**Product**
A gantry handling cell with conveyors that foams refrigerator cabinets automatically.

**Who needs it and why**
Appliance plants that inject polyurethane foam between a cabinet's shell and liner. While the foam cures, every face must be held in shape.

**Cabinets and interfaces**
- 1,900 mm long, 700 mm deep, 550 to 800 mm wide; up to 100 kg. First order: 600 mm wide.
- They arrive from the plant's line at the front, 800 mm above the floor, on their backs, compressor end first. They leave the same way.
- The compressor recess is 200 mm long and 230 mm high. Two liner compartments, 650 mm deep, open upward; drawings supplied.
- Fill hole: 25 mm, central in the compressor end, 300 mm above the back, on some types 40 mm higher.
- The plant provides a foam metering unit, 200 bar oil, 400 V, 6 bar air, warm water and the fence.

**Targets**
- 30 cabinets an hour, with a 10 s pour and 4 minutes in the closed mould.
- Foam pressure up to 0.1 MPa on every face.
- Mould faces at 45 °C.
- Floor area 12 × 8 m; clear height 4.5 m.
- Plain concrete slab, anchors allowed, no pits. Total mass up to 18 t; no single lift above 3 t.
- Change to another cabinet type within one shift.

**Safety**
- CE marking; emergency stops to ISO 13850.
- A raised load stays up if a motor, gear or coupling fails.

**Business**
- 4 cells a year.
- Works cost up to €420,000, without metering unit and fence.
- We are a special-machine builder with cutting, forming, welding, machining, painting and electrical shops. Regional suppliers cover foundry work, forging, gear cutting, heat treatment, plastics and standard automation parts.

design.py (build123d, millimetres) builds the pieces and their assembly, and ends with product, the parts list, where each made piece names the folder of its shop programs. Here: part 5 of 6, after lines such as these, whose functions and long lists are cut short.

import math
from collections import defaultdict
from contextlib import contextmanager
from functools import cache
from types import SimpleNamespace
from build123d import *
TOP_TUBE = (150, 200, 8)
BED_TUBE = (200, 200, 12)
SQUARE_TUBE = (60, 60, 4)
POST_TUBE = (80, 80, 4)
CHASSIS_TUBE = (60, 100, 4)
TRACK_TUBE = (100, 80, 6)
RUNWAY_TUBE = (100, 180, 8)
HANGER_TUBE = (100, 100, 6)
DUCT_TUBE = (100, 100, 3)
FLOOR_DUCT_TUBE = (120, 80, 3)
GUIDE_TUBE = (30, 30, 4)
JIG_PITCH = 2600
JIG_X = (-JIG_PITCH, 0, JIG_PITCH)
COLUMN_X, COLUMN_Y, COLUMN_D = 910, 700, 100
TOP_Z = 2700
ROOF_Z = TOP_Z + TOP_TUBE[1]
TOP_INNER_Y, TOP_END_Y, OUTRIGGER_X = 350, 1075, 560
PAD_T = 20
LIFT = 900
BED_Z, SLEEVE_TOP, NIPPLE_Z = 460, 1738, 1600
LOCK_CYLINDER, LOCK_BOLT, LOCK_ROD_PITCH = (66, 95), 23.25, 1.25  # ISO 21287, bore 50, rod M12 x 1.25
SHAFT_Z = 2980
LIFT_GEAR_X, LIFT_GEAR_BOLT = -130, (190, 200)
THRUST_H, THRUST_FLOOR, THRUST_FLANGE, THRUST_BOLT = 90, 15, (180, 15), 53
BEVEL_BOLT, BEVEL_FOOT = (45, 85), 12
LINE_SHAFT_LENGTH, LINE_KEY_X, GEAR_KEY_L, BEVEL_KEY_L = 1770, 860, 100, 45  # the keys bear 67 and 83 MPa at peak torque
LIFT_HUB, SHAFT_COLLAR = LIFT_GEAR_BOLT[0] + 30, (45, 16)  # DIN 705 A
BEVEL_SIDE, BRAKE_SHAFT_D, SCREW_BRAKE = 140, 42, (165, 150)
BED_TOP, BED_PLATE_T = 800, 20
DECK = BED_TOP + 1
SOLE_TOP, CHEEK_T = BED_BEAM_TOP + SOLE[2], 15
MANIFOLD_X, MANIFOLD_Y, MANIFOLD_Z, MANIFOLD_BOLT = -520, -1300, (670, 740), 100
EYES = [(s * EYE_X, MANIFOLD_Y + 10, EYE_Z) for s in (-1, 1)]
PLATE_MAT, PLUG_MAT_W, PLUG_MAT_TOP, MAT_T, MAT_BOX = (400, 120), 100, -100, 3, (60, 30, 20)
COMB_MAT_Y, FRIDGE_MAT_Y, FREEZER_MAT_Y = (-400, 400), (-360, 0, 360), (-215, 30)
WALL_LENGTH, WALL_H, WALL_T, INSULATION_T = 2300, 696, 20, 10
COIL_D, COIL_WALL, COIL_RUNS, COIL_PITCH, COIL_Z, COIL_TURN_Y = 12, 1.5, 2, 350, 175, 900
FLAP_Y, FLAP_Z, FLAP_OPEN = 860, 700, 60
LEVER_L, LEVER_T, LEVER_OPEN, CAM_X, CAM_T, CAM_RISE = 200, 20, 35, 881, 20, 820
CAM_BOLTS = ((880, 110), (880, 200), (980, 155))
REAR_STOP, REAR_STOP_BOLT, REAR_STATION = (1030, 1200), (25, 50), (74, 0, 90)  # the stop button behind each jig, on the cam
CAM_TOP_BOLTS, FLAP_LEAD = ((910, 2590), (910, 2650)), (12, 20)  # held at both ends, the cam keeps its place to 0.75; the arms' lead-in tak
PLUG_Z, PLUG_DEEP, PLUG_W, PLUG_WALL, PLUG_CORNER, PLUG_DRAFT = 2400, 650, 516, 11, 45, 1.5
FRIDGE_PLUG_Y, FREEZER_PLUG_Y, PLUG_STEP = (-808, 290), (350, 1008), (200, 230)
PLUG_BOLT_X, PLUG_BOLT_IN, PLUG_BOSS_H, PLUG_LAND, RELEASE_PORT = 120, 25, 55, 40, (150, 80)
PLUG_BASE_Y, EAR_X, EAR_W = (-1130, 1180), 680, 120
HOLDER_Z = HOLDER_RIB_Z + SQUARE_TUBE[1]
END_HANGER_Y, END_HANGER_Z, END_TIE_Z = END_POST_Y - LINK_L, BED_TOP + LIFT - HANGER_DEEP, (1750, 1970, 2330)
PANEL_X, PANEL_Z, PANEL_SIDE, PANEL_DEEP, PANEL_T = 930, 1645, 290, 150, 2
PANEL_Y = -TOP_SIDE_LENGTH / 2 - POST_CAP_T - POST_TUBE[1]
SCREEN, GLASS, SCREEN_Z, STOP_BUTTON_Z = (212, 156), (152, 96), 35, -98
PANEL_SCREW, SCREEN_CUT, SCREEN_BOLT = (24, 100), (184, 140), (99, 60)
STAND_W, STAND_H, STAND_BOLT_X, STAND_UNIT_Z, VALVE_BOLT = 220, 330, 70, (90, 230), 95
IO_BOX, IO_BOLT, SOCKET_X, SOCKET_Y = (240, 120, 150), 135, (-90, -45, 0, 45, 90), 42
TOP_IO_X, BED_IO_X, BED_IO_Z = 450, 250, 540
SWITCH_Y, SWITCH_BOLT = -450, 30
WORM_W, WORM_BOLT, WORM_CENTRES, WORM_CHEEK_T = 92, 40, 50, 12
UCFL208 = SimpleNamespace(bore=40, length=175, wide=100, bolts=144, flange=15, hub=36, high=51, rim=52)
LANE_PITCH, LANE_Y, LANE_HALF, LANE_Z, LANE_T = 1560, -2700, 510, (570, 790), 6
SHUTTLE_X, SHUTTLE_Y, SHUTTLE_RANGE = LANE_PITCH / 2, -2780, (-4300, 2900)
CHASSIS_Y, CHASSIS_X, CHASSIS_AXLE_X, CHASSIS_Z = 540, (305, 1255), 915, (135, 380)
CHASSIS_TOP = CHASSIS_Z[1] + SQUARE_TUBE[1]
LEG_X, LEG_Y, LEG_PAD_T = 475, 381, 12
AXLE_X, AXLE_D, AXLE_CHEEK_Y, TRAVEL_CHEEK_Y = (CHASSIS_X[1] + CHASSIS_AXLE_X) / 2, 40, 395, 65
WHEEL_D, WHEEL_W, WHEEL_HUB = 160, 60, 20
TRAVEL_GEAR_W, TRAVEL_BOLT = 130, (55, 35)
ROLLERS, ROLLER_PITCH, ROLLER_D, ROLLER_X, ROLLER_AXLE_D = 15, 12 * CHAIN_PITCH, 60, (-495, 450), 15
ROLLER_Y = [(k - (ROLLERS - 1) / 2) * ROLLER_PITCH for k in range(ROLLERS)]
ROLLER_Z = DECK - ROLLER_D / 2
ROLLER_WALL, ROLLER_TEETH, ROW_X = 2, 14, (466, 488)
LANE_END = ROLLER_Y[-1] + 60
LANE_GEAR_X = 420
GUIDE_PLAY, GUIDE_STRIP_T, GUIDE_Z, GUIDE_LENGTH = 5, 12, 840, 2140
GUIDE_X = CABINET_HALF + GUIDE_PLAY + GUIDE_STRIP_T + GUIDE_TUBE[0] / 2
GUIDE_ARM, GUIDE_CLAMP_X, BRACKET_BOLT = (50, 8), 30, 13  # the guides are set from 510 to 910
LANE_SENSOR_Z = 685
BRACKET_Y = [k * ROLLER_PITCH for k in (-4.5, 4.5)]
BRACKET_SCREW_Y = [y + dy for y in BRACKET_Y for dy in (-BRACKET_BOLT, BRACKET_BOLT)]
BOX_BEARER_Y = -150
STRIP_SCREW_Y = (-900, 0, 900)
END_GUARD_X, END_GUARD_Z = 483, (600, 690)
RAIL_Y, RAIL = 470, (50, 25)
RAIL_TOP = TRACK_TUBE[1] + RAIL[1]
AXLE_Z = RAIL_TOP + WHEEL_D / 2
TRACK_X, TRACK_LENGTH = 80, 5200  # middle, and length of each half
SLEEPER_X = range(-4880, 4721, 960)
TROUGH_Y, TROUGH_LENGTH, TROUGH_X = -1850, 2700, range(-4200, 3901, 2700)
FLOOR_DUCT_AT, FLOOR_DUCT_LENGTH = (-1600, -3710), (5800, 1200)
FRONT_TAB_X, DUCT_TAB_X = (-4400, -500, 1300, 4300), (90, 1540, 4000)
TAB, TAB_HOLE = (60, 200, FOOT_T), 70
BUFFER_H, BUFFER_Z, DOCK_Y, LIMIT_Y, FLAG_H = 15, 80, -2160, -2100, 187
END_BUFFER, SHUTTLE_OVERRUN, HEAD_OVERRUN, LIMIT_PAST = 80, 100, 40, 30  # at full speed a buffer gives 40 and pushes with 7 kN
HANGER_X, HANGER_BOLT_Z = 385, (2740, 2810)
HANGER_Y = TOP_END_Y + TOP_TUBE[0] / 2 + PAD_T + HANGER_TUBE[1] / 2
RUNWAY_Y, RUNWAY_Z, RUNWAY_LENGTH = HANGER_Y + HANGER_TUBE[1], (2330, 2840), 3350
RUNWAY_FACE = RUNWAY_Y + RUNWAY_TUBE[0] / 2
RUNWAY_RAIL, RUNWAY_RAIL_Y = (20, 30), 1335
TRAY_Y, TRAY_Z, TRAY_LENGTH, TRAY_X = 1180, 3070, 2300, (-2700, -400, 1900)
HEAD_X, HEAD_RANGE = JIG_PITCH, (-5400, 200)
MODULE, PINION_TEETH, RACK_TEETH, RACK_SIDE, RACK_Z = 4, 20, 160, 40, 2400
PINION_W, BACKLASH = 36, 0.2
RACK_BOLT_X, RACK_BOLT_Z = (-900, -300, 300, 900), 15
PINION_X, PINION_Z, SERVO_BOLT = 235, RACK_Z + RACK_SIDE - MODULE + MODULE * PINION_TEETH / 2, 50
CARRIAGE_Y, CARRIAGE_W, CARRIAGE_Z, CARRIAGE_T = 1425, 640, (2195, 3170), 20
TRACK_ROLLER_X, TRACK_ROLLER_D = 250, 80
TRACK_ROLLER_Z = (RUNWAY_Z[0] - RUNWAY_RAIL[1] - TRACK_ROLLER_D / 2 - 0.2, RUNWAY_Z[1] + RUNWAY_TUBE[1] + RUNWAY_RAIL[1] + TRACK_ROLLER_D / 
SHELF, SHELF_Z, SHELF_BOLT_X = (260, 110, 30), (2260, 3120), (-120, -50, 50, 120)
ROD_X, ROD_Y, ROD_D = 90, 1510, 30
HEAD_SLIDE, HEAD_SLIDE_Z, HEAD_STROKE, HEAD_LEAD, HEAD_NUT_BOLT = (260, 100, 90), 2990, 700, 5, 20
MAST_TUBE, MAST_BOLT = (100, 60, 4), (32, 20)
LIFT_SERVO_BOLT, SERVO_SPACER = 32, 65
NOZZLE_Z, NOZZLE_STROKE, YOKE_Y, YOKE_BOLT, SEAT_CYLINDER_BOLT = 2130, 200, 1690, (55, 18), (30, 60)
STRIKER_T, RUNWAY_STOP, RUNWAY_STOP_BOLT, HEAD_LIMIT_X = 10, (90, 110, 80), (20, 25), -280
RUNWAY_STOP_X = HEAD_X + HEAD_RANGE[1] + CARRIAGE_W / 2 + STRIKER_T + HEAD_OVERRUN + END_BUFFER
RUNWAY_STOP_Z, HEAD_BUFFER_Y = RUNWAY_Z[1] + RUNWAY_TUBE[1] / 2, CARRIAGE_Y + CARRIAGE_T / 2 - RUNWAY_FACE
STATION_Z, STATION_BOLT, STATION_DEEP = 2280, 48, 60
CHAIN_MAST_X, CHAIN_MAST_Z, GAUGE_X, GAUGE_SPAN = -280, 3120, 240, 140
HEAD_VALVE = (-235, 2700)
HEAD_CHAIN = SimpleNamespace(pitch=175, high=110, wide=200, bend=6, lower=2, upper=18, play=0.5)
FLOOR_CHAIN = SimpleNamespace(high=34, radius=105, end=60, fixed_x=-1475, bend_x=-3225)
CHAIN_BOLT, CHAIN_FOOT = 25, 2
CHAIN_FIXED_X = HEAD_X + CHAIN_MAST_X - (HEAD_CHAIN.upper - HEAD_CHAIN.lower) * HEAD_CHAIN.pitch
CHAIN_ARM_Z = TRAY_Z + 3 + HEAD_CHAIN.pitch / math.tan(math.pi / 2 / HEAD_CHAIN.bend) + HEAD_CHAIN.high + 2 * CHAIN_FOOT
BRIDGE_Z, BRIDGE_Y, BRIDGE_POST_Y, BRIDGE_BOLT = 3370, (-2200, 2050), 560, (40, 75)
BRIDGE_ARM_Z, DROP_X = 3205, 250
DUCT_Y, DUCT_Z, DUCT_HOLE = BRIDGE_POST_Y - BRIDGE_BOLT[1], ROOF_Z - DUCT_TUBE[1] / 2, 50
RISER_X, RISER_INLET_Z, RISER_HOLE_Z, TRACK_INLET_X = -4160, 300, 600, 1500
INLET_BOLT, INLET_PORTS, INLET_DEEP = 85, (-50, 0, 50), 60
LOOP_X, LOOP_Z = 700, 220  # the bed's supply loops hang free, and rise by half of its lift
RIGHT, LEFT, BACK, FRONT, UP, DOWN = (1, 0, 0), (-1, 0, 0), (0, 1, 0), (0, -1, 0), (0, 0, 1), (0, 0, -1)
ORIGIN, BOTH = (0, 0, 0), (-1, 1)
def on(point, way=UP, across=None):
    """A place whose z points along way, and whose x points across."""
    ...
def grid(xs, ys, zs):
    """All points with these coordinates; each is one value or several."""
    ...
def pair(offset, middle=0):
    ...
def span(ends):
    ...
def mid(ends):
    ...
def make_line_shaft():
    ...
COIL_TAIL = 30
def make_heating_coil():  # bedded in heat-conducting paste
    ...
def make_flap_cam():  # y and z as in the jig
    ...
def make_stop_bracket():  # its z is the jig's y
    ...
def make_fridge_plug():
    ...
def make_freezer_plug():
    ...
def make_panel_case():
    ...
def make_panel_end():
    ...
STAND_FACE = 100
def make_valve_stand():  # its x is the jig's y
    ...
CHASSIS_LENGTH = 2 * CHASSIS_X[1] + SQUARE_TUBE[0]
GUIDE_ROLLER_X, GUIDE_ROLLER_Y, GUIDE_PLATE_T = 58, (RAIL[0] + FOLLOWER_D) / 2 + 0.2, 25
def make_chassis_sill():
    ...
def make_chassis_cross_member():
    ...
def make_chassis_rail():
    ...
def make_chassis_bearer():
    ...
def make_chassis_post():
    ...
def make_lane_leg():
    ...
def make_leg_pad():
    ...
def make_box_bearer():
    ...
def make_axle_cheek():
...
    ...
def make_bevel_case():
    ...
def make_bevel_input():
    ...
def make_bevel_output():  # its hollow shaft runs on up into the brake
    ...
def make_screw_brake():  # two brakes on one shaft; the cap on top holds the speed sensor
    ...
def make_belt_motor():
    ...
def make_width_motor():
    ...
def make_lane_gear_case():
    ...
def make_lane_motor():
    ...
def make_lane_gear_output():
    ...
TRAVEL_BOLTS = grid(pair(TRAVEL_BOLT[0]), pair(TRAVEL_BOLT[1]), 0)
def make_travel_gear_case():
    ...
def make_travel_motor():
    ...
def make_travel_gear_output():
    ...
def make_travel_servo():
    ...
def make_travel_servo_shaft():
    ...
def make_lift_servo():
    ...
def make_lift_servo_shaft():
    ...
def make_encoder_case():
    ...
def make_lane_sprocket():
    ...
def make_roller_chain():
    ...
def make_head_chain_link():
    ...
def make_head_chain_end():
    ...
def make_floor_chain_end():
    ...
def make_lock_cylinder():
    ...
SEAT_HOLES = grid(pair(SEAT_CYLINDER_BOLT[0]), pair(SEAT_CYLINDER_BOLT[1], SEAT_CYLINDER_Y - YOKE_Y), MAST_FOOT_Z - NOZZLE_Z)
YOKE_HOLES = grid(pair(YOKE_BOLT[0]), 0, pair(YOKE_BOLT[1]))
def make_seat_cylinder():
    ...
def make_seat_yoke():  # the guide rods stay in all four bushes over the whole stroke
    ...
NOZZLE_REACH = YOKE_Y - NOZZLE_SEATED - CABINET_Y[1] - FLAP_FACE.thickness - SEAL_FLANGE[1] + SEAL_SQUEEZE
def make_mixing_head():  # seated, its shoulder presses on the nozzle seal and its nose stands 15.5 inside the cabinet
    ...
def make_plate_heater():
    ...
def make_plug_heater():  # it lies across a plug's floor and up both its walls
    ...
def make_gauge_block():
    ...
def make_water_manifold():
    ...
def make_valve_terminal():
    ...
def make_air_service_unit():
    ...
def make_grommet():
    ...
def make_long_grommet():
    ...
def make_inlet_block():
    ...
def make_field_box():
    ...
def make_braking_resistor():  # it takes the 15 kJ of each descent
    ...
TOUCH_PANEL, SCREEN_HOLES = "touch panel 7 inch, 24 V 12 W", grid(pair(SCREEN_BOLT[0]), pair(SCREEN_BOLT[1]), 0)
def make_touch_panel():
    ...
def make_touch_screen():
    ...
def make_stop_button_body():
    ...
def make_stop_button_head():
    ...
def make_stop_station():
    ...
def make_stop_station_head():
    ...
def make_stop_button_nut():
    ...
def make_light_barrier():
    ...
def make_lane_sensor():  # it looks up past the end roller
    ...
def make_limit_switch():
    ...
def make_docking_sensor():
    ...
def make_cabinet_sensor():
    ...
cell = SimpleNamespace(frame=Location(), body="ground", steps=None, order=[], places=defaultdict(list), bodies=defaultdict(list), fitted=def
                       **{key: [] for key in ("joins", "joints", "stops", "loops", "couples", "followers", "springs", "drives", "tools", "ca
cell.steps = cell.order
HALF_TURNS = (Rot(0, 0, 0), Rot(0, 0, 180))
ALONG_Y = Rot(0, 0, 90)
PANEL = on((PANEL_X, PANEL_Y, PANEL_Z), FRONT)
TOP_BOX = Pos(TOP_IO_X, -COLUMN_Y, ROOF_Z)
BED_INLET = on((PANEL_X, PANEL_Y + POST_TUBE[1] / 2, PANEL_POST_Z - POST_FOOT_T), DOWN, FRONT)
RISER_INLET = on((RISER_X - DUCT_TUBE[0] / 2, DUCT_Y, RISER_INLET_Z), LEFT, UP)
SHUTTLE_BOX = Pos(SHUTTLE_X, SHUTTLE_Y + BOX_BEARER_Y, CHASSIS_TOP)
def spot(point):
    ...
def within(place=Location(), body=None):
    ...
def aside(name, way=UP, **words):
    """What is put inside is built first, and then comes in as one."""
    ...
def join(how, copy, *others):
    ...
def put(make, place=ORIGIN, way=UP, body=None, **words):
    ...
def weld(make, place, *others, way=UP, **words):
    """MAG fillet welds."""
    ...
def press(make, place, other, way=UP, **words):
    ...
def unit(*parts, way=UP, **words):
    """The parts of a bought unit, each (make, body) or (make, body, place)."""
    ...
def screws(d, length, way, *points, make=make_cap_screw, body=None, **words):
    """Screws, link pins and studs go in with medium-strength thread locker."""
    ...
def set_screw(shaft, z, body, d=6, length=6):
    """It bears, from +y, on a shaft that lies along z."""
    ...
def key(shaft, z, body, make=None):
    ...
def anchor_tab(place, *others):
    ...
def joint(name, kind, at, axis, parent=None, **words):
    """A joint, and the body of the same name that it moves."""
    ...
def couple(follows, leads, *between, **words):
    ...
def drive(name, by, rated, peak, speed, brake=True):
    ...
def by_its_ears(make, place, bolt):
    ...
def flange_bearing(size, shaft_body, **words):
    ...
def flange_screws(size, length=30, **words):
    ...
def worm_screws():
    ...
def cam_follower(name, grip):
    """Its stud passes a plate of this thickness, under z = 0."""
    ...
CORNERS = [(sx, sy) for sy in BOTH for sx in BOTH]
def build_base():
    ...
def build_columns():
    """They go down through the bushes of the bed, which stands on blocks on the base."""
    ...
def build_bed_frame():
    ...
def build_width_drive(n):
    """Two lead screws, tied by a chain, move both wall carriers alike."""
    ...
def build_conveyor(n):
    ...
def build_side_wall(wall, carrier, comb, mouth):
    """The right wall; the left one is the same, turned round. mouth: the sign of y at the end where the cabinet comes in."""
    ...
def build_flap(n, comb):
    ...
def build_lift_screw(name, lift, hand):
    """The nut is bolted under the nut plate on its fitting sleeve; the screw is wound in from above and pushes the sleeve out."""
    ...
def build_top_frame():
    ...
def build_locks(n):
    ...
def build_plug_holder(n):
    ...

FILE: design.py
def build_controls(n):
    with within(PANEL):
        with aside("operator panel"):
            case = put(make_panel_case)
            for s in BOTH:
                weld(make_panel_end, (0, s * (PANEL_SIDE + PANEL_T) / 2, 0), case, way=(0, s, 0))
            with within(Pos(0, SCREEN_Z, PANEL_DEEP)):
                join("glue", *unit((make_touch_panel, None), (make_touch_screen, None)))
                screws(4, 10, DOWN, *[(x, y, -PANEL_T) for x, y, _ in SCREEN_HOLES])
            with within(Pos(0, STOP_BUTTON_Z, PANEL_DEEP)):
                unit((make_stop_button_body, None), (make_stop_button_head, joint(f"stop button {n}", "slide", ORIGIN, DOWN, range=[0, 5])))
                put(make_stop_button_nut, (0, 0, -PANEL_T), DOWN, travel=60)
        for s in BOTH:
            screws(4, 8, (s, 0, 0), *grid(s * PANEL_SIDE / 2, pair(PANEL_SCREW[1]), PANEL_SCREW[0]))
    with within(Pos(0, -TOP_END_Y, ROOF_Z)):
        put(make_valve_stand, ALONG_Y)
        screws(8, 16, UP, *grid(pair(STAND_BOLT_X), 0, 6))
        for make, z in zip((make_air_service_unit, make_valve_terminal), STAND_UNIT_Z):
            by_its_ears(make, on((0, STAND_FACE, z), FRONT), VALVE_BOLT)
    by_its_ears(make_field_box, TOP_BOX, IO_BOLT)
    by_its_ears(make_braking_resistor, Pos(TOP_IO_X, -TOP_INNER_Y, ROOF_Z), IO_BOLT)
    by_its_ears(make_inlet_block, BED_INLET, INLET_BOLT)
    by_its_ears(make_limit_switch, on((COLUMN_X, SWITCH_Y, TOP_Z), DOWN, BACK), SWITCH_BOLT)


def build_lift_drive(n, lift, spindles):
    line, apex = on((0, 0, SHAFT_Z), RIGHT, UP), (0, 0, SHAFT_Z - ROOF_Z)
    shaft = joint(f"line shaft {n}", "hinge", (0, 0, SHAFT_Z), RIGHT)
    with aside("lift drive"):
        with within(line):
            put(make_line_shaft, body=shaft)
            key(30, LIFT_GEAR_X, shaft, make_gear_key)
        with within(Pos(LIFT_GEAR_X, 0, SHAFT_Z)):
            case, _, output = unit((make_lift_gear_case, None), (make_lift_motor, None), (make_lift_gear_output, shaft, on(ORIGIN, RIGHT, UP)), way=LEFT, travel=1000)
        for s, spindle in zip(BOTH, spindles):
            with within(line):
                with within(on((0, 0, LIFT_GEAR_X + s * LIFT_HUB), (0, 0, s), (0, -s, 0))):
                    put(make_shaft_collar, body=shaft, travel=LINE_SHAFT_LENGTH / 2)
                    set_screw(29.98, SHAFT_COLLAR[1] / 2, shaft, 8, 10)
                key(30, s * LINE_KEY_X, shaft, make_bevel_key)
            with within(Pos(s * COLUMN_X, 0, ROOF_Z) * HALF_TURNS[s < 0]):
                _, _, *gears = unit((make_bevel_case, None), (make_screw_brake, None, (0, 0, BEVEL_SIDE)), (make_bevel_input, shaft, on(apex, LEFT, UP)),
                                    (make_bevel_output, spindle, on(apex, DOWN, (s, 0, 0))), way=RIGHT)
            couple(shaft, spindle, *gears, ratio=-s, unit=True)
    screws(16, 45, UP, *grid(pair(LIFT_GEAR_BOLT[0], LIFT_GEAR_X), pair(LIFT_GEAR_BOLT[1]), ROOF_Z + PAD_T + 25))
    for x in pair(COLUMN_X):
        screws(8, 20, UP, *grid(pair(BEVEL_BOLT[0], x), pair(BEVEL_BOLT[1]), ROOF_Z + BEVEL_FOOT))
    drive(lift, (case, output), 37500, 75000, 120)  # 138 N m on a lead of 20, at 87%; shutting takes 30 kN


def build_jig(n):
    build_base()
    lift = joint(f"lift {n}", "slide", (0, 0, BED_Z), UP, range=[0, LIFT])
    with within(body=lift), aside("bed"):
        build_bed_frame()
        carriers = build_width_drive(n)
        comb = build_conveyor(n)
        flap, roller = build_flap(n, comb)
        for s, side in ((1, "right"), (-1, "left")):
            with within(HALF_TURNS[s < 0]):
                build_side_wall(f"{side} wall {n}", carriers[s], comb, -s)
    build_columns()
    spindles = []
    for s, side in zip(BOTH, ("left", "right")):
        with within(Pos(s * COLUMN_X, 0, 0)):
            spindles.append(build_lift_screw(f"{side} lift screw {n}", lift, s))
    with aside("top frame", travel=1500):
        build_top_frame()
        build_locks(n)
        build_plug_holder(n)
        build_controls(n)
    screws(20, 60, UP, *grid(pair(COLUMN_X), pair(COLUMN_Y), TOP_Z + TOP_TUBE[2]), travel=TOP_TUBE[1] + 60)
    for sx, side in CORNERS:
        screws(12, 30, DOWN, *grid(sx * COLUMN_X + side * THRUST_BOLT, pair(THRUST_BOLT), TOP_Z - PAD_T - THRUST_FLANGE[1]), path=[(0, 0, -150), (side * 200, 0, 0), (0, -1600, 0)])
    cam = put(make_flap_cam, (CAM_X, 0, 0), BACK, travel=900)
    screws(16, 40, LEFT, *[(CAM_X, y, z) for y, z in CAM_BOLTS + CAM_TOP_BOLTS])
    with within(on((CAM_X + CAM_T, *REAR_STOP), BACK)):
        put(make_stop_bracket, way=RIGHT)
        screws(6, 25, LEFT, *grid(-CAM_T, pair(REAR_STOP_BOLT[1]), REAR_STOP_BOLT[0]))
        with within(Pos(*REAR_STATION)):
            button = (0, 0, STATION_DEEP)
            unit((make_stop_station, None), (make_stop_station_head, joint(f"rear stop button {n}", "slide", button, DOWN, range=[0, 5]), button))
            screws(4, 10, UP, *grid(pair(STATION_BOLT), 0, 6))
    # The rising bed shuts the flap on its cam, and in its last 83 mm the side walls on the stop bars and the end wall on the comb plate.
    cell.followers.append({"joint": flap, "between": [roller, cam], "toward": -1})
    build_lift_drive(n, lift, spindles)


# Track and shuttle

def floor_chain_end(place, screw_length):
    with within(place):
        put(make_floor_chain_end)
        screws(5, screw_length, UP, *grid(0, pair(CHAIN_BOLT), FLOOR_CHAIN.high + 3))


def build_track():
    beams, rails, tab_y = {}, {}, RAIL_Y + (TRACK_TUBE[0] + TAB[1]) / 2
    with within(Pos(0, SHUTTLE_Y, 0)):
        for h, x in enumerate(pair(TRACK_LENGTH / 2, TRACK_X)):
            for s in BOTH:
                beams[s, h] = weld(make_track_beam, (x, s * RAIL_Y, 0), *[beams[s, 0]] if h else [])
                rails[s, h] = weld(make_track_rail, (x, s * RAIL_Y, TRACK_TUBE[1]), beams[s, h])
        for x in SLEEPER_X:
            weld(make_sleeper, (x, 0, 0), *[beams[s, x > TRACK_X] for s in BOTH], travel=120)
        for h, (end, sx) in enumerate(zip(SHUTTLE_RANGE, BOTH)):
            for s in BOTH:
                with within(Pos(SHUTTLE_X + end + sx * (CHASSIS_LENGTH / 2 + SHUTTLE_OVERRUN + END_BUFFER), s * RAIL_Y, RAIL_TOP) * HALF_TURNS[sx < 0]):
                    weld(make_end_stop, ORIGIN, rails[s, h])
                    put(make_end_buffer, on((0, 0, BUFFER_Z), LEFT), LEFT)
            x = SHUTTLE_X + TOW_X + end + sx * LIMIT_PAST
            weld(make_docking_flag, (x, LIMIT_Y - SHUTTLE_Y, TAB[2]), anchor_tab(Pos(x, tab_y, 0) * HALF_TURNS[1], beams[1, h]))
        for x in FRONT_TAB_X:
            anchor_tab(Pos(x, (TRACK_TUBE[0] + TAB[1]) / 2 - RAIL_Y, 0), beams[-1, x > TRACK_X])
        for x in (SHUTTLE_X + TOW_X + jig - lane for jig in JIG_X for lane in (0, LANE_PITCH)):
            tab = anchor_tab(Pos(x, tab_y, 0), beams[1, x > TRACK_X])
            weld(make_docking_flag, (x, DOCK_Y - SHUTTLE_Y, TAB[2]), tab)
        by_its_ears(make_inlet_block, on((TRACK_X - TRACK_LENGTH / 2 + TRACK_INLET_X, RAIL_Y + TRACK_TUBE[0] / 2, TRACK_TUBE[1] / 2), BACK), INLET_BOLT)
    troughs = []
    for x in TROUGH_X:
        troughs.append(weld(make_chain_trough, Pos(x, TROUGH_Y, 0) * Rot(0, 0, -90), *troughs[-1:]))
        anchor_tab(Pos(x, TROUGH_Y + TROUGH.corners[-1][0] + TROUGH.thickness / 2 + TAB[1] / 2, 0), troughs[-1])
    floor_chain_end(Pos(FLOOR_CHAIN.fixed_x, TROUGH_Y, TROUGH.thickness), 40)
    x, y = FLOOR_DUCT_AT
    tabs = [anchor_tab(Pos(tab_x, y - 40, 0) * HALF_TURNS[1]) for tab_x in DUCT_TAB_X]
    duct = weld(make_floor_duct, on((x + FLOOR_DUCT_LENGTH[0] / 2, y, TAB[2] + FLOOR_DUCT_TUBE[1]), DOWN), *tabs)
    tab = anchor_tab(Pos(x - 40, y - FLOOR_DUCT_LENGTH[1] + 100, 0) * ALONG_Y)
    weld(make_floor_duct_leg, Pos(x, y - FLOOR_DUCT_LENGTH[1] / 2, TAB[2]) * Rot(0, 0, -90), duct, tab)
    return rails


def build_chassis():
    low, high = CHASSIS_Z
    stations = [s * x for s in BOTH for x in CHASSIS_X]
    sills = {-1: put(make_chassis_sill, (0, -CHASSIS_Y, low))}
    members = {x: weld(make_chassis_cross_member, (x, 0, low), sills[-1]) for x in (*stations, *pair(CHASSIS_AXLE_X))}
    sills[1] = weld(make_chassis_sill, (0, CHASSIS_Y, low), *members.values())
    for sx in BOTH:
        between = members[sx * CHASSIS_X[1]], members[sx * CHASSIS_AXLE_X]
        for sy in BOTH:
            weld(make_axle_cheek, Pos(sx * AXLE_X, sy * AXLE_CHEEK_Y, AXLE_Z) * HALF_TURNS[sy < 0], *between)
        weld(make_guide_roller_plate, Pos(sx * CHASSIS_X[1], RAIL_Y, low) * HALF_TURNS[sx < 0], between[0], way=DOWN)
    weld(make_travel_gear_cheek, (AXLE_X, TRAVEL_CHEEK_Y, AXLE_Z), *between)
    rails = []
    for s in BOTH:
        posts = [weld(make_chassis_post, (x, s * CHASSIS_Y, low + CHASSIS_TUBE[1]), sills[s]) for x in stations]
        rails.append(weld(make_chassis_rail, (0, s * CHASSIS_Y, high), *posts))
    weld(make_tow_arm, (TOW_X, CHASSIS_Y, TOW_Z), posts[stations.index(TOW_X)], way=BACK)
    bearers = {x: weld(make_chassis_bearer, (x, 0, high), *rails) for x in stations}
    weld(make_box_bearer, (0, BOX_BEARER_Y, high), *[bearers[x] for x in pair(CHASSIS_X[0])])
    for x, y, _ in grid(stations, pair(LEG_Y, LANE_Y - SHUTTLE_Y), 0):
        weld(make_leg_pad, (x, y, LANE_Z[0]), weld(make_lane_leg, (x, y, CHASSIS_TOP), bearers[x]))


def build_axle(name, rail, driven):
    axle = joint(name, "hinge", ORIGIN, UP)
    seats = [on((0, 0, s * AXLE_CHEEK_Y), (0, 0, -s), (0, s, 0)) for s in BOTH]
    gear = on((0, 0, TRAVEL_CHEEK_Y), DOWN, BACK)
    with aside("axle", RIGHT, travel=500):
        put(make_shuttle_axle, body=axle)
        if driven:
            key(AXLE_D, TRAVEL_CHEEK_Y - TRAVEL_GEAR_W / 2, axle)
            with within(gear):
                case, _, output = unit((make_travel_gear_case, None), (make_travel_motor, None), (make_travel_gear_output, axle, ALONG_Y), travel=650)
            drive("shuttle", (case, output), 1300, 2600, 800)  # 105 N m on wheels of 160; ramps of 0.5 m/s2 stay within their grip
        for s, seat in zip(BOTH, seats):
            with within(seat):
                flange_bearing(UCFL208, axle, way=DOWN, travel=180)
                set_screw(AXLE_D - 0.04, UCFL208.high - 5, axle)
            key(AXLE_D, s * RAIL_Y, axle)
            with within(on((0, 0, s * RAIL_Y), (0, 0, -s))):
                wheel = put(make_shuttle_wheel, way=DOWN, body=axle)
                set_screw(AXLE_D - 0.04, (WHEEL_W + WHEEL_HUB) / 2, axle, 8, 16)
    for seat in seats:
        with within(seat):
            flange_screws(UCFL208)
    if driven:
        with within(gear):
            screws(10, 35, DOWN, *[(x, y, -CHEEK_T) for x, y, _ in TRAVEL_BOLTS])
    couple(axle, "shuttle", wheel, rail, friction=True, ratio=math.degrees(2 / WHEEL_D))


def build_lane(n):
    inside = LANE_HALF - LANE_T
    gear = on((LANE_GEAR_X, ROLLER_Y[-1], ROLLER_Z - ROLLER_PITCH), LEFT, UP)
    with aside("lane frame"):
        side = put(make_lane_side, (LANE_HALF, 0, LANE_Z[0]))
        ends = [weld(make_lane_end, turn * Pos(0, LANE_END, LANE_Z[0]), side, way=DOWN) for turn in HALF_TURNS]
        weld(make_lane_side, HALF_TURNS[1] * Pos(LANE_HALF, 0, LANE_Z[0]), *ends, way=LEFT)
        weld(make_lane_gear_cheek, gear * ALONG_Y, ends[0], travel=200)
    screws(10, 20, UP, *grid(pair(LEG_X), pair(LEG_Y), LANE_Z[0] + LANE_T))
    for turn in HALF_TURNS:
        with within(turn * on((0, LANE_END, LANE_SENSOR_Z), FRONT)):
            put(make_lane_sensor)
            screws(4, 30, UP, *grid(0, pair(15), 24))
    with within(gear):
        leader = joint(f"lane {n}", "hinge", ORIGIN, DOWN)
        with aside("lane drive"):
            put(make_lane_drive_shaft, body=leader)
            key(25, WORM_W / 2, leader)
            case, _, output = unit((make_lane_gear_case, None), (make_lane_motor, None), (make_lane_gear_output, leader))
            set_screw(24.96, WORM_W + 7, leader, length=8)
            with within(Pos(0, 0, LANE_GEAR_X - ROW_X[1])):
                key(25, 10, leader)
                driver = put(make_lane_sprocket, way=DOWN, body=leader)
                screws(6, 8, FRONT, (0, -20.48, 17), make=make_set_screw, body=leader)
        worm_screws()
        drive(leader, (case, output), 31, 58, 550)
    loops = []
    for k, y in enumerate(ROLLER_Y[::-1]):
        with within(on((0, y, ROLLER_Z), RIGHT)):
            roller = joint(f"roller {n} {k + 1}", "hinge", ORIGIN, UP)
            head, _ = unit((make_roller_shell, roller), (make_roller_axle, None), way=BACK)
        loops.append((on((ROW_X[(k + 1) % 2], y, ROLLER_Z), RIGHT, BACK if k else DOWN), roller, leader, head, driver))
        leader, driver = roller, head
    for s in BOTH:
        screws(8, 20, (s, 0, 0), *grid(s * LANE_HALF, ROLLER_Y, ROLLER_Z))
    for place, *wheels in loops:
        couple(*wheels, ratio=1, belt=put(make_roller_chain, place, in_place="wound"))
    put(make_chain_cover, (LANE_HALF, 0, ROLLER_Z), RIGHT)
    put(make_chain_end_guard, (END_GUARD_X, LANE_END + LANE_T, LANE_Z[0]), BACK)
    screws(6, 8, BACK, *grid(END_GUARD_X, LANE_END + LANE_T + 2, END_GUARD_Z))
    for turn, face in zip(HALF_TURNS, (LANE_HALF + CHAIN_COVER.thickness, LANE_HALF)):
        with within(turn):
            for y in BRACKET_Y:
                put(make_guide_bracket, (face, y, ROLLER_Z), RIGHT)
            screws(6, 16, RIGHT, *grid(face + GUIDE_BRACKET.thickness, BRACKET_SCREW_Y, ROLLER_Z))
            with aside("guide"):
                bar = put(make_guide_bar, (GUIDE_X, 0, GUIDE_Z - GUIDE_TUBE[1] / 2))
                for y in BRACKET_Y:
                    weld(make_guide_arm, (LANE_HALF + GUIDE_CLAMP_X, y, GUIDE_Z), bar, way=RIGHT)
                put(make_guide_strip, (GUIDE_X - GUIDE_TUBE[0] / 2, 0, GUIDE_Z), LEFT)
                screws(4, 16, LEFT, *grid(GUIDE_X - GUIDE_TUBE[0] / 2 - GUIDE_STRIP_T, STRIP_SCREW_Y, GUIDE_Z), make=make_sunk_screw)
            screws(6, 16, UP, *grid(face + GUIDE_CLAMP_X, BRACKET_Y, GUIDE_Z + GUIDE_ARM[1] / 2))
    cell.tools.append({"on": side, "at": spot((0, 0, DECK)), "payload_kg": 100})


def build_shuttle(rails):
    shuttle = joint("shuttle", "slide", (SHUTTLE_X, SHUTTLE_Y, AXLE_Z), RIGHT, range=SHUTTLE_RANGE, lifts_off=True)
    with within(body=shuttle), aside("shuttle"):
        with within(Pos(SHUTTLE_X, SHUTTLE_Y, 0)):
            build_chassis()
            for h, (x, side) in enumerate(zip(pair(AXLE_X), ("left", "right"))):
                with within(on((x, 0, AXLE_Z), BACK, UP)):
                    build_axle(f"{side} axle", rails[1, h], x > 0)
            for k, point in enumerate(grid(pair(CHASSIS_X[1] + GUIDE_ROLLER_X), pair(GUIDE_ROLLER_Y, RAIL_Y), CHASSIS_Z[0] - GUIDE_PLATE_T), 1):
                with within(on(point, DOWN)):
                    cam_follower(f"guide roller {k}", GUIDE_PLATE_T)
            floor_chain_end(on((TOW_X, TROUGH_Y - SHUTTLE_Y, TOW_Z), DOWN), 45)
            for y in (DOCK_Y, LIMIT_Y):
                put(make_docking_sensor, (TOW_X, y - SHUTTLE_Y, TOW_Z + PAD_T))
        by_its_ears(make_field_box, SHUTTLE_BOX, IO_BOLT)
        for n, turn in enumerate(HALF_TURNS):
            with within(Pos(n * LANE_PITCH, LANE_Y, 0) * turn):
                build_lane(n + 1)


# Runway and mixing head

def build_runway():
    hanger_x = [jig + x for jig in JIG_X for x in pair(HANGER_X)]
    halves = pair(RUNWAY_LENGTH / 2)
    with aside("runway", BACK):
        lower = [put(make_rack_beam_left, (halves[0], RUNWAY_Y, RUNWAY_Z[0]))]
        lower.append(weld(make_rack_beam_right, (halves[1], RUNWAY_Y, RUNWAY_Z[0]), lower[0]))
        hangers = {x: weld(make_runway_hanger, (x, HANGER_Y, RUNWAY_Z[0]), lower[x > 0], way=FRONT) for x in hanger_x}
        upper = []
        for x, beam in zip(halves, lower):
            upper.append(weld(make_runway_beam, (x, RUNWAY_Y, RUNWAY_Z[1]), *upper, *[h for at, h in hangers.items() if at * x > 0], way=BACK))
            weld(make_runway_rail, (x, RUNWAY_RAIL_Y, RUNWAY_Z[1] + RUNWAY_TUBE[1]), upper[-1])
            weld(make_runway_rail, (x, RUNWAY_RAIL_Y, RUNWAY_Z[0] - RUNWAY_RAIL[1]), beam, way=DOWN)
        for s, end, beam in zip(BOTH, HEAD_RANGE, upper):
            weld(make_runway_flag, (HEAD_X + HEAD_LIMIT_X + end + s * LIMIT_PAST, RUNWAY_FACE, RUNWAY_STOP_Z), beam, way=BACK)
        for x in TRAY_X:
            weld(make_chain_tray, Pos(x, TRAY_Y, TRAY_Z) * Rot(0, 0, -90), *[h for at, h in hangers.items() if abs(at - x) < TRAY_LENGTH / 2])
        racks = [put(make_rack, (x, RUNWAY_FACE, RACK_Z), BACK) for x in RACK_X]
        screws(8, 50, BACK, *grid(RACK_SCREW_X, RUNWAY_FACE + RACK_SIDE, RACK_Z + RACK_BOLT_Z))
    screws(16, 25, BACK, *grid(hanger_x, HANGER_Y - HANGER_TUBE[1] / 2 + HANGER_TUBE[2], HANGER_BOLT_Z), travel=130)
    return racks[0]


def build_head_slide():
    foot, top = SHELF_Z[0] + SHELF[2], SHELF_Z[1] + SHELF[2]
    slide = joint("head lift", "slide", (0, 0, HEAD_SLIDE_Z), UP, range=[-HEAD_STROKE, 0])
    spindle = joint("head screw", "hinge", (0, 0, foot), UP)

    def shelf(place):
        with within(place), aside("shelf", travel=80):
            seat = put(make_slide_shelf)
            outer, inner = unit((make_shelf_outer_ring, None), (make_shelf_inner_ring, spindle), way=DOWN)
        join("press", outer, seat)
        join("press", inner, screw)
        with within(place):
            screws(12, 50, UP, *grid(pair(ROD_X), 0, SHELF[2]))

    with aside("head slide", BACK):
        with within(Pos(0, 0, HEAD_SLIDE_Z), slide):
            body = put(make_head_slide)
            for x in pair(ROD_X):
                press(make_slide_bush, on((x, 0, 0), DOWN), body, DOWN)
                press(make_slide_bush, (x, 0, HEAD_SLIDE[2]), body)
            screw, nut = unit((make_head_screw, spindle, (0, 0, foot - HEAD_SLIDE_Z)), (make_head_nut, None, (0, 0, HEAD_SLIDE[2])))
            screws(6, 25, UP, *grid(pair(HEAD_NUT_BOLT), pair(HEAD_NUT_BOLT), HEAD_SLIDE[2] + 12))
        for x in pair(ROD_X):
            put(make_guide_rod, (x, 0, foot))
        shelf(Pos(0, 0, foot) * Rot(0, 180, 0))
        shelf(Pos(0, 0, SHELF_Z[1]))
        with within(Pos(0, 0, top)):
            bolts = grid(pair(LIFT_SERVO_BOLT), pair(LIFT_SERVO_BOLT), 0)
            put(make_servo_coupling, (0, 0, SERVO_SPACER / 2), body=spindle)
            for point in bolts:
                put(make_servo_spacer, point)
            with within(on((0, 0, SERVO_SPACER), DOWN)):
                servo = unit((make_lift_servo, None), (make_lift_servo_shaft, spindle), way=DOWN)
            screws(6, 90, UP, *[(x, y, SERVO_SPACER + 10) for x, y, _ in bolts])
            for z in pair(16, SERVO_SPACER / 2):
                set_screw(19, z, spindle, length=10)
    couple(spindle, slide, screw, nut, ratio=-360 / HEAD_LEAD, unit=True)
    drive(slide, servo, 1100, 3300, 100)  # 2.4 N m on a lead of 5, at 37%
    return slide

def build_head(rack):
    carriage = joint("head travel", "slide", (HEAD_X, RUNWAY_RAIL_Y, PINION_Z), RIGHT, range=HEAD_RANGE)
    with within(Pos(HEAD_X, 0, 0), carriage):
        with aside("head carriage", RIGHT, travel=1600):
            back = put(make_carriage_plate, (0, CARRIAGE_Y, 0))
            mast = weld(make_chain_mast, (CHAIN_MAST_X, CARRIAGE_Y + CARRIAGE_T + SQUARE_TUBE[1] / 2, CHAIN_MAST_Z), back, way=BACK)
            for s in BOTH:
                weld(make_striker, Pos(s * CARRIAGE_W / 2, CARRIAGE_Y + CARRIAGE_T / 2, RUNWAY_STOP_Z) * HALF_TURNS[s < 0], back, way=(s, 0, 0))
            with within(Pos(CHAIN_MAST_X, TRAY_Y, CHAIN_ARM_Z)):
                weld(make_chain_arm, ORIGIN, mast)
                put(make_gauge_block, (GAUGE_X, 0, 10))
                screws(8, 45, UP, *grid(pair(60, GAUGE_X), 0, 45))
            for k, point in enumerate(grid(pair(TRACK_ROLLER_X), CARRIAGE_Y, TRACK_ROLLER_Z), 1):
                with within(on(point, FRONT)):
                    unit((make_track_roller_stud, None), (make_track_roller_wheel, joint(f"track roller {k}", "hinge", (0, 0, ROLLER_REACH), UP)))
            by_its_ears(make_valve_terminal, on((HEAD_VALVE[0], CARRIAGE_Y + CARRIAGE_T, HEAD_VALVE[1]), BACK, UP), VALVE_BOLT)
            put(make_docking_sensor, on((HEAD_LIMIT_X, CARRIAGE_Y + CARRIAGE_T, RUNWAY_STOP_Z), BACK), BACK)
            with within(Pos(0, ROD_Y, 0)):
                slide = build_head_slide()
            screws(8, 35, FRONT, *grid(SHELF_BOLT_X, CARRIAGE_Y, [z + SHELF[2] / 2 for z in SHELF_Z]))
            with within(body=slide):
                with aside("head mast", BACK):
                    weld(make_head_mast, (0, MAST_Y, MAST_FOOT_Z + CHEEK_T), put(make_mast_foot, (0, MAST_Y, MAST_FOOT_Z)))
                screws(10, 25, BACK, *grid(pair(MAST_BOLT[0]), MAST_Y - MAST_TUBE[1] / 2 + MAST_TUBE[2], pair(MAST_BOLT[1], HEAD_SLIDE_Z + HEAD_SLIDE[2] / 2 - 10)), travel=90)
                with within(on((0, MAST_Y + MAST_TUBE[1] / 2, STATION_Z), BACK, UP)):
                    button = (0, 0, STATION_DEEP)
                    unit((make_stop_station, None), (make_stop_station_head, joint("head stop button", "slide", button, DOWN, range=[0, 5]), button))
                    screws(4, 10, UP, *grid(pair(STATION_BOLT), 0, 6))
                with within(Pos(0, YOKE_Y, NOZZLE_Z)):
                    nozzle = joint("nozzle", "slide", ORIGIN, FRONT, range=[0, NOZZLE_STROKE])
                    with aside("mixing head", DOWN):
                        cylinder = unit((make_seat_cylinder, None), (make_seat_yoke, nozzle))
                        head = put(make_mixing_head, on(ORIGIN, FRONT), FRONT, nozzle)
                        screws(8, 30, FRONT, *[(x, -15, z) for x, _, z in YOKE_HOLES], body=nozzle)
                    screws(8, 30, UP, *[(x, y, z + CHEEK_T) for x, y, z in SEAT_HOLES])
                    drive(nozzle, cylinder, 483, 483, 250, brake=False)
                    cell.tools.append({"on": head, "at": spot((0, -NOZZLE_REACH, 0)), "payload_kg": 20})
        with within(on((PINION_X, CARRIAGE_Y + CARRIAGE_T, PINION_Z), FRONT, DOWN)):
            shaft = joint("pinion", "hinge", ORIGIN, UP)
            with aside("head drive", DOWN):
                servo = unit((make_travel_servo, None), (make_travel_servo_shaft, shaft))
                with within(Pos(0, 0, CARRIAGE_Y + CARRIAGE_T - RUNWAY_FACE - (RACK_SIDE + PINION_W) / 2)):
                    pinion = put(make_pinion, body=shaft)
                    set_screw(25, -8, shaft, 8, 16)
            screws(8, 25, DOWN, *grid(pair(SERVO_BOLT), pair(SERVO_BOLT), -10))
    couple(shaft, carriage, pinion, rack, ratio=-math.degrees(2 / MODULE / PINION_TEETH), unit=True)
    drive(carriage, servo, 900, 2700, 1000)  # 36 N m on a pinion of 80
    for s in BOTH:
        with within(Pos(s * RUNWAY_STOP_X, RUNWAY_FACE, RUNWAY_STOP_Z) * Rot(0, 90 - 90 * s, 0)):
            with aside("runway stop", BACK):
                put(make_runway_stop)
                put(make_end_buffer, on((0, HEAD_BUFFER_Y, 0), LEFT), LEFT)
            screws(12, 120, BACK, *grid(RUNWAY_STOP_BOLT[0], RUNWAY_STOP[1], pair(RUNWAY_STOP_BOLT[1])))


# Cable chains, ducts and bridge

def chain_bends(travel):
    """The angle of each hinge of the head's cable chain when the carriage has gone so far."""
    chain = HEAD_CHAIN
    hinges, full = chain.lower + chain.bend + chain.upper - 2, math.pi / chain.bend
    first, part = divmod(chain.lower - travel / 2 / chain.pitch, 1)
    last, rolled = first + chain.bend, full / 2 - math.asin((1 - 2 * part) * math.sin(full / 2))
    droop = (math.cos(full / 2 - rolled) - math.cos(full / 2)) / math.sin(full / 2) / (hinges - last)
    ends = {first: full - rolled, last: rolled + droop}
    return [math.degrees(ends.get(k, full * (first < k < last))) for k in range(1, hinges + 1)]


def build_head_chain():
    chain, bends, mover = HEAD_CHAIN, chain_bends(0), "head travel"
    place = Pos(CHAIN_FIXED_X + chain.pitch / 2, TRAY_Y, TRAY_Z + TRAY.thickness + CHAIN_FOOT + chain.high / 2) * Rot(0, 180, 0)
    links = [(make_head_chain_end, "ground", place)]
    for k, bend in enumerate(bends, 1):
        place = place * Pos(chain.pitch, 0, 0) * Rot(0, bend, 0)
        if k < len(bends):
            swing = [-round(bend) - chain.play, 180 / chain.bend - round(bend) + chain.play]
            links.append((make_head_chain_link, joint(f"chain link {k}", "hinge", place.position, BACK, links[-1][1], range=swing, limp=True), place))
        else:
            links.append((make_head_chain_end, mover, place))
    for make, body, at in links:
        put(make, at, body=body, in_place="threaded")
    cell.loops.append({"between": [links[-2][1], mover], "at": spot(place.position), "axis": BACK})
    for (_, body, at), length in ((links[0], 20), (links[-1], 16)):
        with within(at, body):
            screws(5, length, DOWN, *grid(chain.pitch / 2, pair(CHAIN_BOLT), chain.high / 2 - 7))
    for point in grid(CHAIN_FIXED_X, pair(CHAIN_BOLT, TRAY_Y), TRAY_Z):
        put(make_lock_nut, on(point, DOWN), DOWN)
    return links


def link_duct(x, y, *sides):
    duct = put(make_link_duct, (x, y, ROOF_Z - DUCT_TUBE[1]))
    points = [(x + s * (JIG_PITCH / 2 - COLUMN_X - BRIDGE_BOLT[0]), y, ROOF_Z) for s in sides]
    for s, point in zip(sides, points):
        weld(make_duct_strap, Pos(point) * HALF_TURNS[s > 0], duct)
    return duct, [(px, py, pz + 6) for px, py, pz in points]


def build_supply():
    for k in range(2 * len(JIG_X) - 1):
        way = (BOTH[k % 2], 0, 0)
        press(make_long_grommet, on((JIG_X[k // 2] + way[0] * (COLUMN_X + TOP_TUBE[0] / 2), -DUCT_Y if k else DUCT_Y, DUCT_Z), way), f"Top side beam-{k + 1}", way)
    for x in pair(JIG_PITCH / 2):
        with aside("link duct"):
            _, points = link_duct(x, -DUCT_Y, *BOTH)
        screws(8, 16, UP, *points)
    with aside("riser"):
        duct, points = link_duct(JIG_X[0] - JIG_PITCH / 2, DUCT_Y, 1)
        riser = weld(make_riser_duct, (RISER_X, DUCT_Y, 0), duct, way=DOWN)
    screws(8, 16, UP, *points)
    anchor_tab(Pos(RISER_X, DUCT_Y - (DUCT_TUBE[1] + TAB[1]) / 2, 0) * HALF_TURNS[1], riser)
    press(make_grommet, on((RISER_X - DUCT_TUBE[0] / 2, DUCT_Y, RISER_HOLE_Z), LEFT), riser, LEFT)
    by_its_ears(make_inlet_block, RISER_INLET, INLET_BOLT)
    with within(Pos(JIG_X[-1] + COLUMN_X, 0, 0)):
        with aside("bridge"):
            beam = put(make_bridge_beam, (0, mid(BRIDGE_Y), BRIDGE_Z))
            posts = [weld(make_bridge_post, (0, y, ROOF_Z + 10), beam, way=DOWN) for y in pair(BRIDGE_POST_Y)]
            for y, post in zip(pair(BRIDGE_POST_Y), posts):
                weld(make_bridge_foot, (0, y, ROOF_Z), post, way=DOWN)
            arm = weld(make_bridge_arm, ((DUCT_TUBE[0] + DROP_X + 50) / 2, -BRIDGE_POST_Y, BRIDGE_ARM_Z), posts[0], way=RIGHT)
            for s in BOTH:
                weld(make_drop_cheek, (DROP_X, s * (DUCT_TUBE[0] / 2 + 2.5) - BRIDGE_POST_Y, BRIDGE_ARM_Z), arm, way=(0, s, 0))
        for y in pair(BRIDGE_POST_Y):
            screws(8, 20, UP, *grid(pair(BRIDGE_BOLT[0]), pair(BRIDGE_BOLT[1], y), ROOF_Z + 10))


# Cables and hoses: runs of corners, each (point, body), that are rounded as widely as their legs allow.
# Each ends in a moulded plug, push-in fitting or hose union, and is tied to the frame on its way; these are not drawn

POWER, AIR, WATER = "black rubber", "#3b3d42 rubber", "black rubber"
PLUG_REACH = IO_BOX[2] + 92
WORM_TERMINAL = ((WORM_CENTRES + 34.5, -188, 122), RIGHT), ((WORM_CENTRES - 34.5, -188, 122), LEFT)


def via(*points, body="ground"):
    return [(Vector(spot(point)), body) for point in points]


def leaves(make, point, way, length=80, copy=-1):
    """Straight out of a terminal, which is given in its piece's coordinates."""
    place, body = cell.fitted[make][copy]
    return [((place * Pos(Vector(point) + Vector(way) * out)).position, body) for out in (0, length)]


def socket(box, column, row, length=80):
    return leaves(make_field_box, (SOCKET_X[column], row * SOCKET_Y, IO_BOX[2] + 12), UP, length, box)


def inlet(port, length, copy=-1):
    return leaves(make_inlet_block, (INLET_PORTS[port], 0, INLET_DEEP), UP, length, copy)


def mat_plug(make, copy, side, length):
    return leaves(make, (side * MAT_BOX[0] / 4, 0, MAT_BOX[2]), UP, length, copy)


def rounded(corners, reach):
    points = [point for point, _ in corners]
    legs = [b - a for a, b in zip(points, points[1:])]
    room = [leg.length / (1 if k in (0, len(legs) - 1) else 2) for k, leg in enumerate(legs)]
    ways = [leg.normalized() for leg in legs]
    path = [(corners[0][1], points[0], ways[0])]
    for k, (point, body) in enumerate(corners[1:-1]):
        cut = min(reach, room[k], room[k + 1])
        path += [(body, point - ways[k] * cut, ways[k]), (body, point + ways[k + 1] * cut, ways[k + 1])]
    return path + [(corners[-1][1], points[-1], ways[-1])]


def lay(d, finish, path):
    path = [stop for stop, after in zip(path, path[1:]) if (after[1] - stop[1]).length > 1] + path[-1:]
    cell.cables.append({"d": d, "finish": finish, "through": [[body, [round(v, 2) for v in point], [round(v, 4) for v in way]] for body, point, way in path]})


def cable(d, finish, start, between, end, reach=80):
    lay(d, finish, rounded(start + between + end[::-1], reach))


def chain_cable(d, finish, links, offset, before, after, end, layer=0):
    """It lies in the head's cable chain, offset from its middle."""
    inside = [(body, (place * Pos(HEAD_CHAIN.pitch / 2, offset, layer)).position, place.x_axis.direction) for _, body, place in links]
    (fixed, entry, _), (mover, outlet, _) = inside[0], inside[-1]
    lay(d, finish, rounded(before + [(entry + Vector(200, 0, 0), fixed), (entry, fixed)], 100) + inside[1:-1] + rounded([(outlet, mover)] + after + end[::-1], 80))


def wire_top_frame():
    high, low, post_y = ROOF_Z + PLUG_REACH - 2, ROOF_Z + 15, PANEL_Y + POST_TUBE[1] / 2
    d, length, _ = LIFT_MOTOR
    cable(14, POWER, socket(-1, 0, 1), via((250, -300, high), (250, 250, high)), leaves(make_lift_motor, (0.725 * d, 160 + 0.4 * length, LIFT_MOTOR_Z), RIGHT, 120))
    cable(7, POWER, socket(-1, 1, 1), via((280, -300, high), (280, 450, high)), leaves(make_lift_motor, (0.51 * d, 160 + 0.8 * length, LIFT_MOTOR_Z), RIGHT, 120))
    cable(9, POWER, socket(-1, 0, 0), via((220, -COLUMN_Y, high), (220, -560, low)), leaves(make_braking_resistor, (-IO_BOX[0] / 2, 28, 15), LEFT, 110))
    for k, (s, column) in enumerate(zip(BOTH, (1, 4))):
        start = socket(-1, column, 0, 130)
        cable(9, POWER, start, via((TOP_IO_X + s * 220, -560, high + 50), (s * 640, -TOP_INNER_Y, low), (s * COLUMN_X, -TOP_INNER_Y, low)),
              leaves(make_screw_brake, (0, -s * SCREW_BRAKE[0] / 2, 45), (0, -s, 0), 80, k - len(BOTH)))
    cable(5, POWER, socket(-1, 1, -1, 50), via((330, -900, high - 30), (160, -1130, low + 30)), leaves(make_air_service_unit, (0, 0, 96), UP, 59))
    cable(6, POWER, socket(-1, 3, 1, 45), via((780, SWITCH_Y, high - 33)), leaves(make_limit_switch, (0, -20, 40), FRONT, 110))
    cable(26, POWER, socket(-1, 0, -1, 150), via((290, -900, high + 120)), leaves(make_valve_terminal, (80, 30, 21), RIGHT, 110), reach=140)
    cable(8, POWER, socket(-1, 3, -1), via(*grid(PANEL_X - 8, post_y, (high, PANEL_Z))), leaves(make_touch_panel, (-8, -SCREEN_Z, -45), DOWN, 40), reach=30)
    cable(6, POWER, socket(-1, 4, -1, 55), via(*grid(PANEL_X + 8, post_y, (high - 23, PANEL_Z)), (PANEL_X + 8, PANEL_Y - 50, PANEL_Z)),
          leaves(make_stop_button_body, (0, 0, -47), DOWN, 53), reach=30)
    cable(6, POWER, socket(-1, 3, 0, 150), via((605, -480, ROOF_Z + 312), *grid(605, (-420, 985), low), *grid(915, 985, (low, 1700))),
          leaves(make_stop_station, (0, -36, 30), FRONT))
    cable(10, AIR, leaves(make_air_service_unit, (-57, 0, 66), UP, 60), [], leaves(make_valve_terminal, (-57, 0, 75), UP, 51))
    for k, (sx, sy) in enumerate(CORNERS):
        way = via((sx * 170, -950, low)) if sy < 0 else via((sx * 210, -900, low), *grid(sx * 625, (-900, 830), low))
        cable(12, AIR, leaves(make_valve_terminal, (sx * 80, -30 + 10 * sy, 20), (sx, 0, 0), 110 + 20 * sy), way,
              leaves(make_lock_cylinder, (0, -LOCK_CYLINDER[0] / 2, -35), FRONT, 107, k - len(CORNERS)))
    for k, (make, ends) in enumerate(((make_fridge_plug, FRIDGE_PLUG_Y), (make_freezer_plug, FREEZER_PLUG_Y))):
        valve, x, y, z = 19 + 38 * k, RELEASE_PORT[0], -1180 - 16 * k, 2560 + 16 * k
        cable(16, AIR, leaves(make_valve_terminal, (valve, -20, 75), UP, 120), via((valve, -1170, ROOF_Z), *grid(-x, y, (TOP_Z, 2130)), *grid(x, y, (2130, z))),
              leaves(make, (x, RELEASE_PORT[1] - span(ends) / 2, PLUG_WALL - PLUG_DEEP), UP, z - PLUG_Z + PLUG_DEEP - PLUG_WALL), reach=140)


def wire_holder():
    """One cable loops from the top box through the end wall's mat and the five mats in the plugs."""
    count, above, y = len(FRIDGE_MAT_Y + FREEZER_MAT_Y), HOLDER_Z + 40, PLUG_BASE_Y[0] - 90
    rise, x, slack = above - (PLUG_Z - PLUG_DEEP + PLUG_WALL + MAT_BOX[2]), MAT_BOX[0] / 4, mid(END_TIE_Z[1:]) + 60
    cable(9, POWER, socket(-1, 2, -1), via((400, -900, ROOF_Z + PLUG_REACH), (110, y, ROOF_Z + 40), (110, y, slack), (x, y, slack - 60), (x, -1005, slack)),
          mat_plug(make_plate_heater, -1, 1, 80))
    cable(9, POWER, mat_plug(make_plate_heater, -1, -1, 80), via(*grid(-x, (-1005, y), slack), (-x, y, above)), mat_plug(make_plug_heater, -count, -1, rise))
    for k in range(-count, -1):
        cable(9, POWER, mat_plug(make_plug_heater, k, 1, rise), [], mat_plug(make_plug_heater, k + 1, -1, rise))


def supply_loop(port, lift):
    """From the inlet under the panel it hangs down, and comes up again under the bed's front beam, where it is tied."""
    y, under = PANEL_Y + POST_TUBE[1] / 2 - INLET_PORTS[port], BED_Z - 35
    return inlet(port, 40) + via(*grid((PANEL_X, LOOP_X), y, LOOP_Z), (LOOP_X, y, under - 30), (LOOP_X - 220, y + 200, under - 30), body=lift)


def wire_bed(lift):
    under, behind, clear = BED_Z - 35, -300, BED_TUBE[0] / 2 - COLUMN_Y + PLUG_REACH
    cable(14, POWER, supply_loop(0, lift), via((BED_IO_X, clear, under - 30), body=lift), socket(-2, 2, 1), reach=110)
    cable(12, POWER, socket(-2, 4, 1), via((BED_IO_X + 90, clear, under), (BED_IO_X + 90, -900, under), (577, -1100, under), body=lift), leaves(make_belt_motor, *WORM_TERMINAL[0], 110))
    cable(12, POWER, socket(-2, 0, -1, 140), via((-600, behind, 600), (-1124, behind, 600), body=lift), leaves(make_width_motor, *WORM_TERMINAL[0], 95))
    cable(6, POWER, socket(-2, 1, -1, 250), via(*grid(BED_IO_X + SOCKET_X[1], (-188, 180), under), (100, -behind, 600), (-600, -behind, 600), (WIDTH_GEAR_X - 14, -behind, 600), body=lift),
          leaves(make_encoder_case, (-42.5, 0, 14), LEFT, 60))
    for k, (s, (_, y, z)) in enumerate(zip(BOTH, EYES)):
        way = via(*grid(BED_IO_X + SOCKET_X[1 + 2 * k], (clear, -1160), under), *grid(s * 410, y + 60, (under, z - 68)), (s * 410, y - 12, z - 68), body=lift)
        cable(5, POWER, socket(-2, 1 + 2 * k, 1), way, leaves(make_light_barrier, (0, -28, 12), FRONT, 40, k - len(EYES)), reach=40)
    low, front_mat, rear_mat, flap_mat = SOLE_TOP + 20, -4, -3, -2
    drop = BED_TOP - BED_PLATE_T - MAT_BOX[2] - low
    cable(5, POWER, socket(-2, 3, -1, 190), via((100, -248, 650), (-40, -248, 650), (-40, -130, low), (-40, COLUMN_Y, low), body=lift), leaves(make_cabinet_sensor, (0, 0, 20), UP, drop))
    cable(9, POWER, socket(-2, 2, -1), via((150, clear, 645), body=lift), mat_plug(make_plate_heater, front_mat, -1, drop + 55))
    cable(9, POWER, mat_plug(make_plate_heater, front_mat, 1, drop), [], mat_plug(make_plate_heater, rear_mat, -1, drop))
    cable(9, POWER, mat_plug(make_plate_heater, rear_mat, 1, drop), via((35, FLAP_Y - 75, low), *grid(35, (FLAP_Y - 10, FLAP_Y + 110), FLAP_Z - 70), body=lift),
          mat_plug(make_plate_heater, flap_mat, 1, 80))
    for k in range(len(MANIFOLD_Z)):
        manifold, coil_end = k - len(MANIFOLD_Z), (0, -WALL_LENGTH / 2 - COIL_TAIL, COIL_Z + k * (COIL_RUNS - 1) * COIL_PITCH)
        loop, x, front = supply_loop(1 + k, lift), -840 + 50 * k, MANIFOLD_Y - 150
        cable(24, WATER, loop, via((-600, loop[-1][0].Y, under - 30), *grid(x, (-1000, MANIFOLD_Y - 22), under - 30), body=lift),
              leaves(make_water_manifold, (-MANIFOLD_BOLT - 15, 0, 22), LEFT, MANIFOLD_X - MANIFOLD_BOLT - 15 - x, -1 - k), reach=110)
        cable(16, WATER, leaves(make_water_manifold, (66 - 44 * k, 0, 80), UP, 70 + 25 * k, manifold),
              via((MANIFOLD_X + 66 - 44 * k, front - 25 * k, 520), *grid((-400, 660 + 40 * k), -1280 + 25 * k, 520), (660 + 40 * k, -1300, 900), body=lift),
              leaves(make_heating_coil, coil_end, FRONT, 190, -2), reach=130)
        cable(16, WATER, leaves(make_water_manifold, (-66, 0, 80), UP, 70, manifold),
              via(*grid(-795, (front, 1300), 790 + 30 * k), body=lift), leaves(make_heating_coil, coil_end, FRONT, 150), reach=130)


def wire_row():
    """The supply and the air main come up the riser and go from jig to jig through the link ducts."""
    high, air_z, air_y = ROOF_Z + PLUG_REACH, ROOF_Z + STAND_UNIT_Z[0], STAND_FACE - TOP_END_Y - 33
    for k, x in enumerate(JIG_X):
        with within(Pos(x, 0, 0)):
            if k:
                y, power, air = -DUCT_Y, socket(2 * k - 1, 4, 1), leaves(make_air_service_unit, (80, 0, 33), RIGHT, 640, k - 1)
                power += via(*grid(660 - JIG_PITCH, y - 7, (high, DUCT_Z)))
                air += via(*grid(720 - JIG_PITCH, y + 12, (air_z, DUCT_Z)))
            else:
                y, power, air = DUCT_Y, inlet(2, 80), inlet(1, 110)
                for run, side in ((power, -7), (air, 12)):
                    run += via((run[-1][0].X - x, y + side, RISER_HOLE_Z), *grid(RISER_X - x, y + side, (RISER_HOLE_Z, DUCT_Z)))
            cable(22, POWER, power, via(*grid(TOP_IO_X, y - 7, (DUCT_Z, high))), socket(2 * k + 1, 2, 1), reach=68)
            cable(14, AIR, air, via(*grid(-400, y + 12, (DUCT_Z, air_z + 30)), (-400, air_y + 200, air_z + 30)), leaves(make_air_service_unit, (-80, 0, 33), LEFT, 320, k), reach=56)
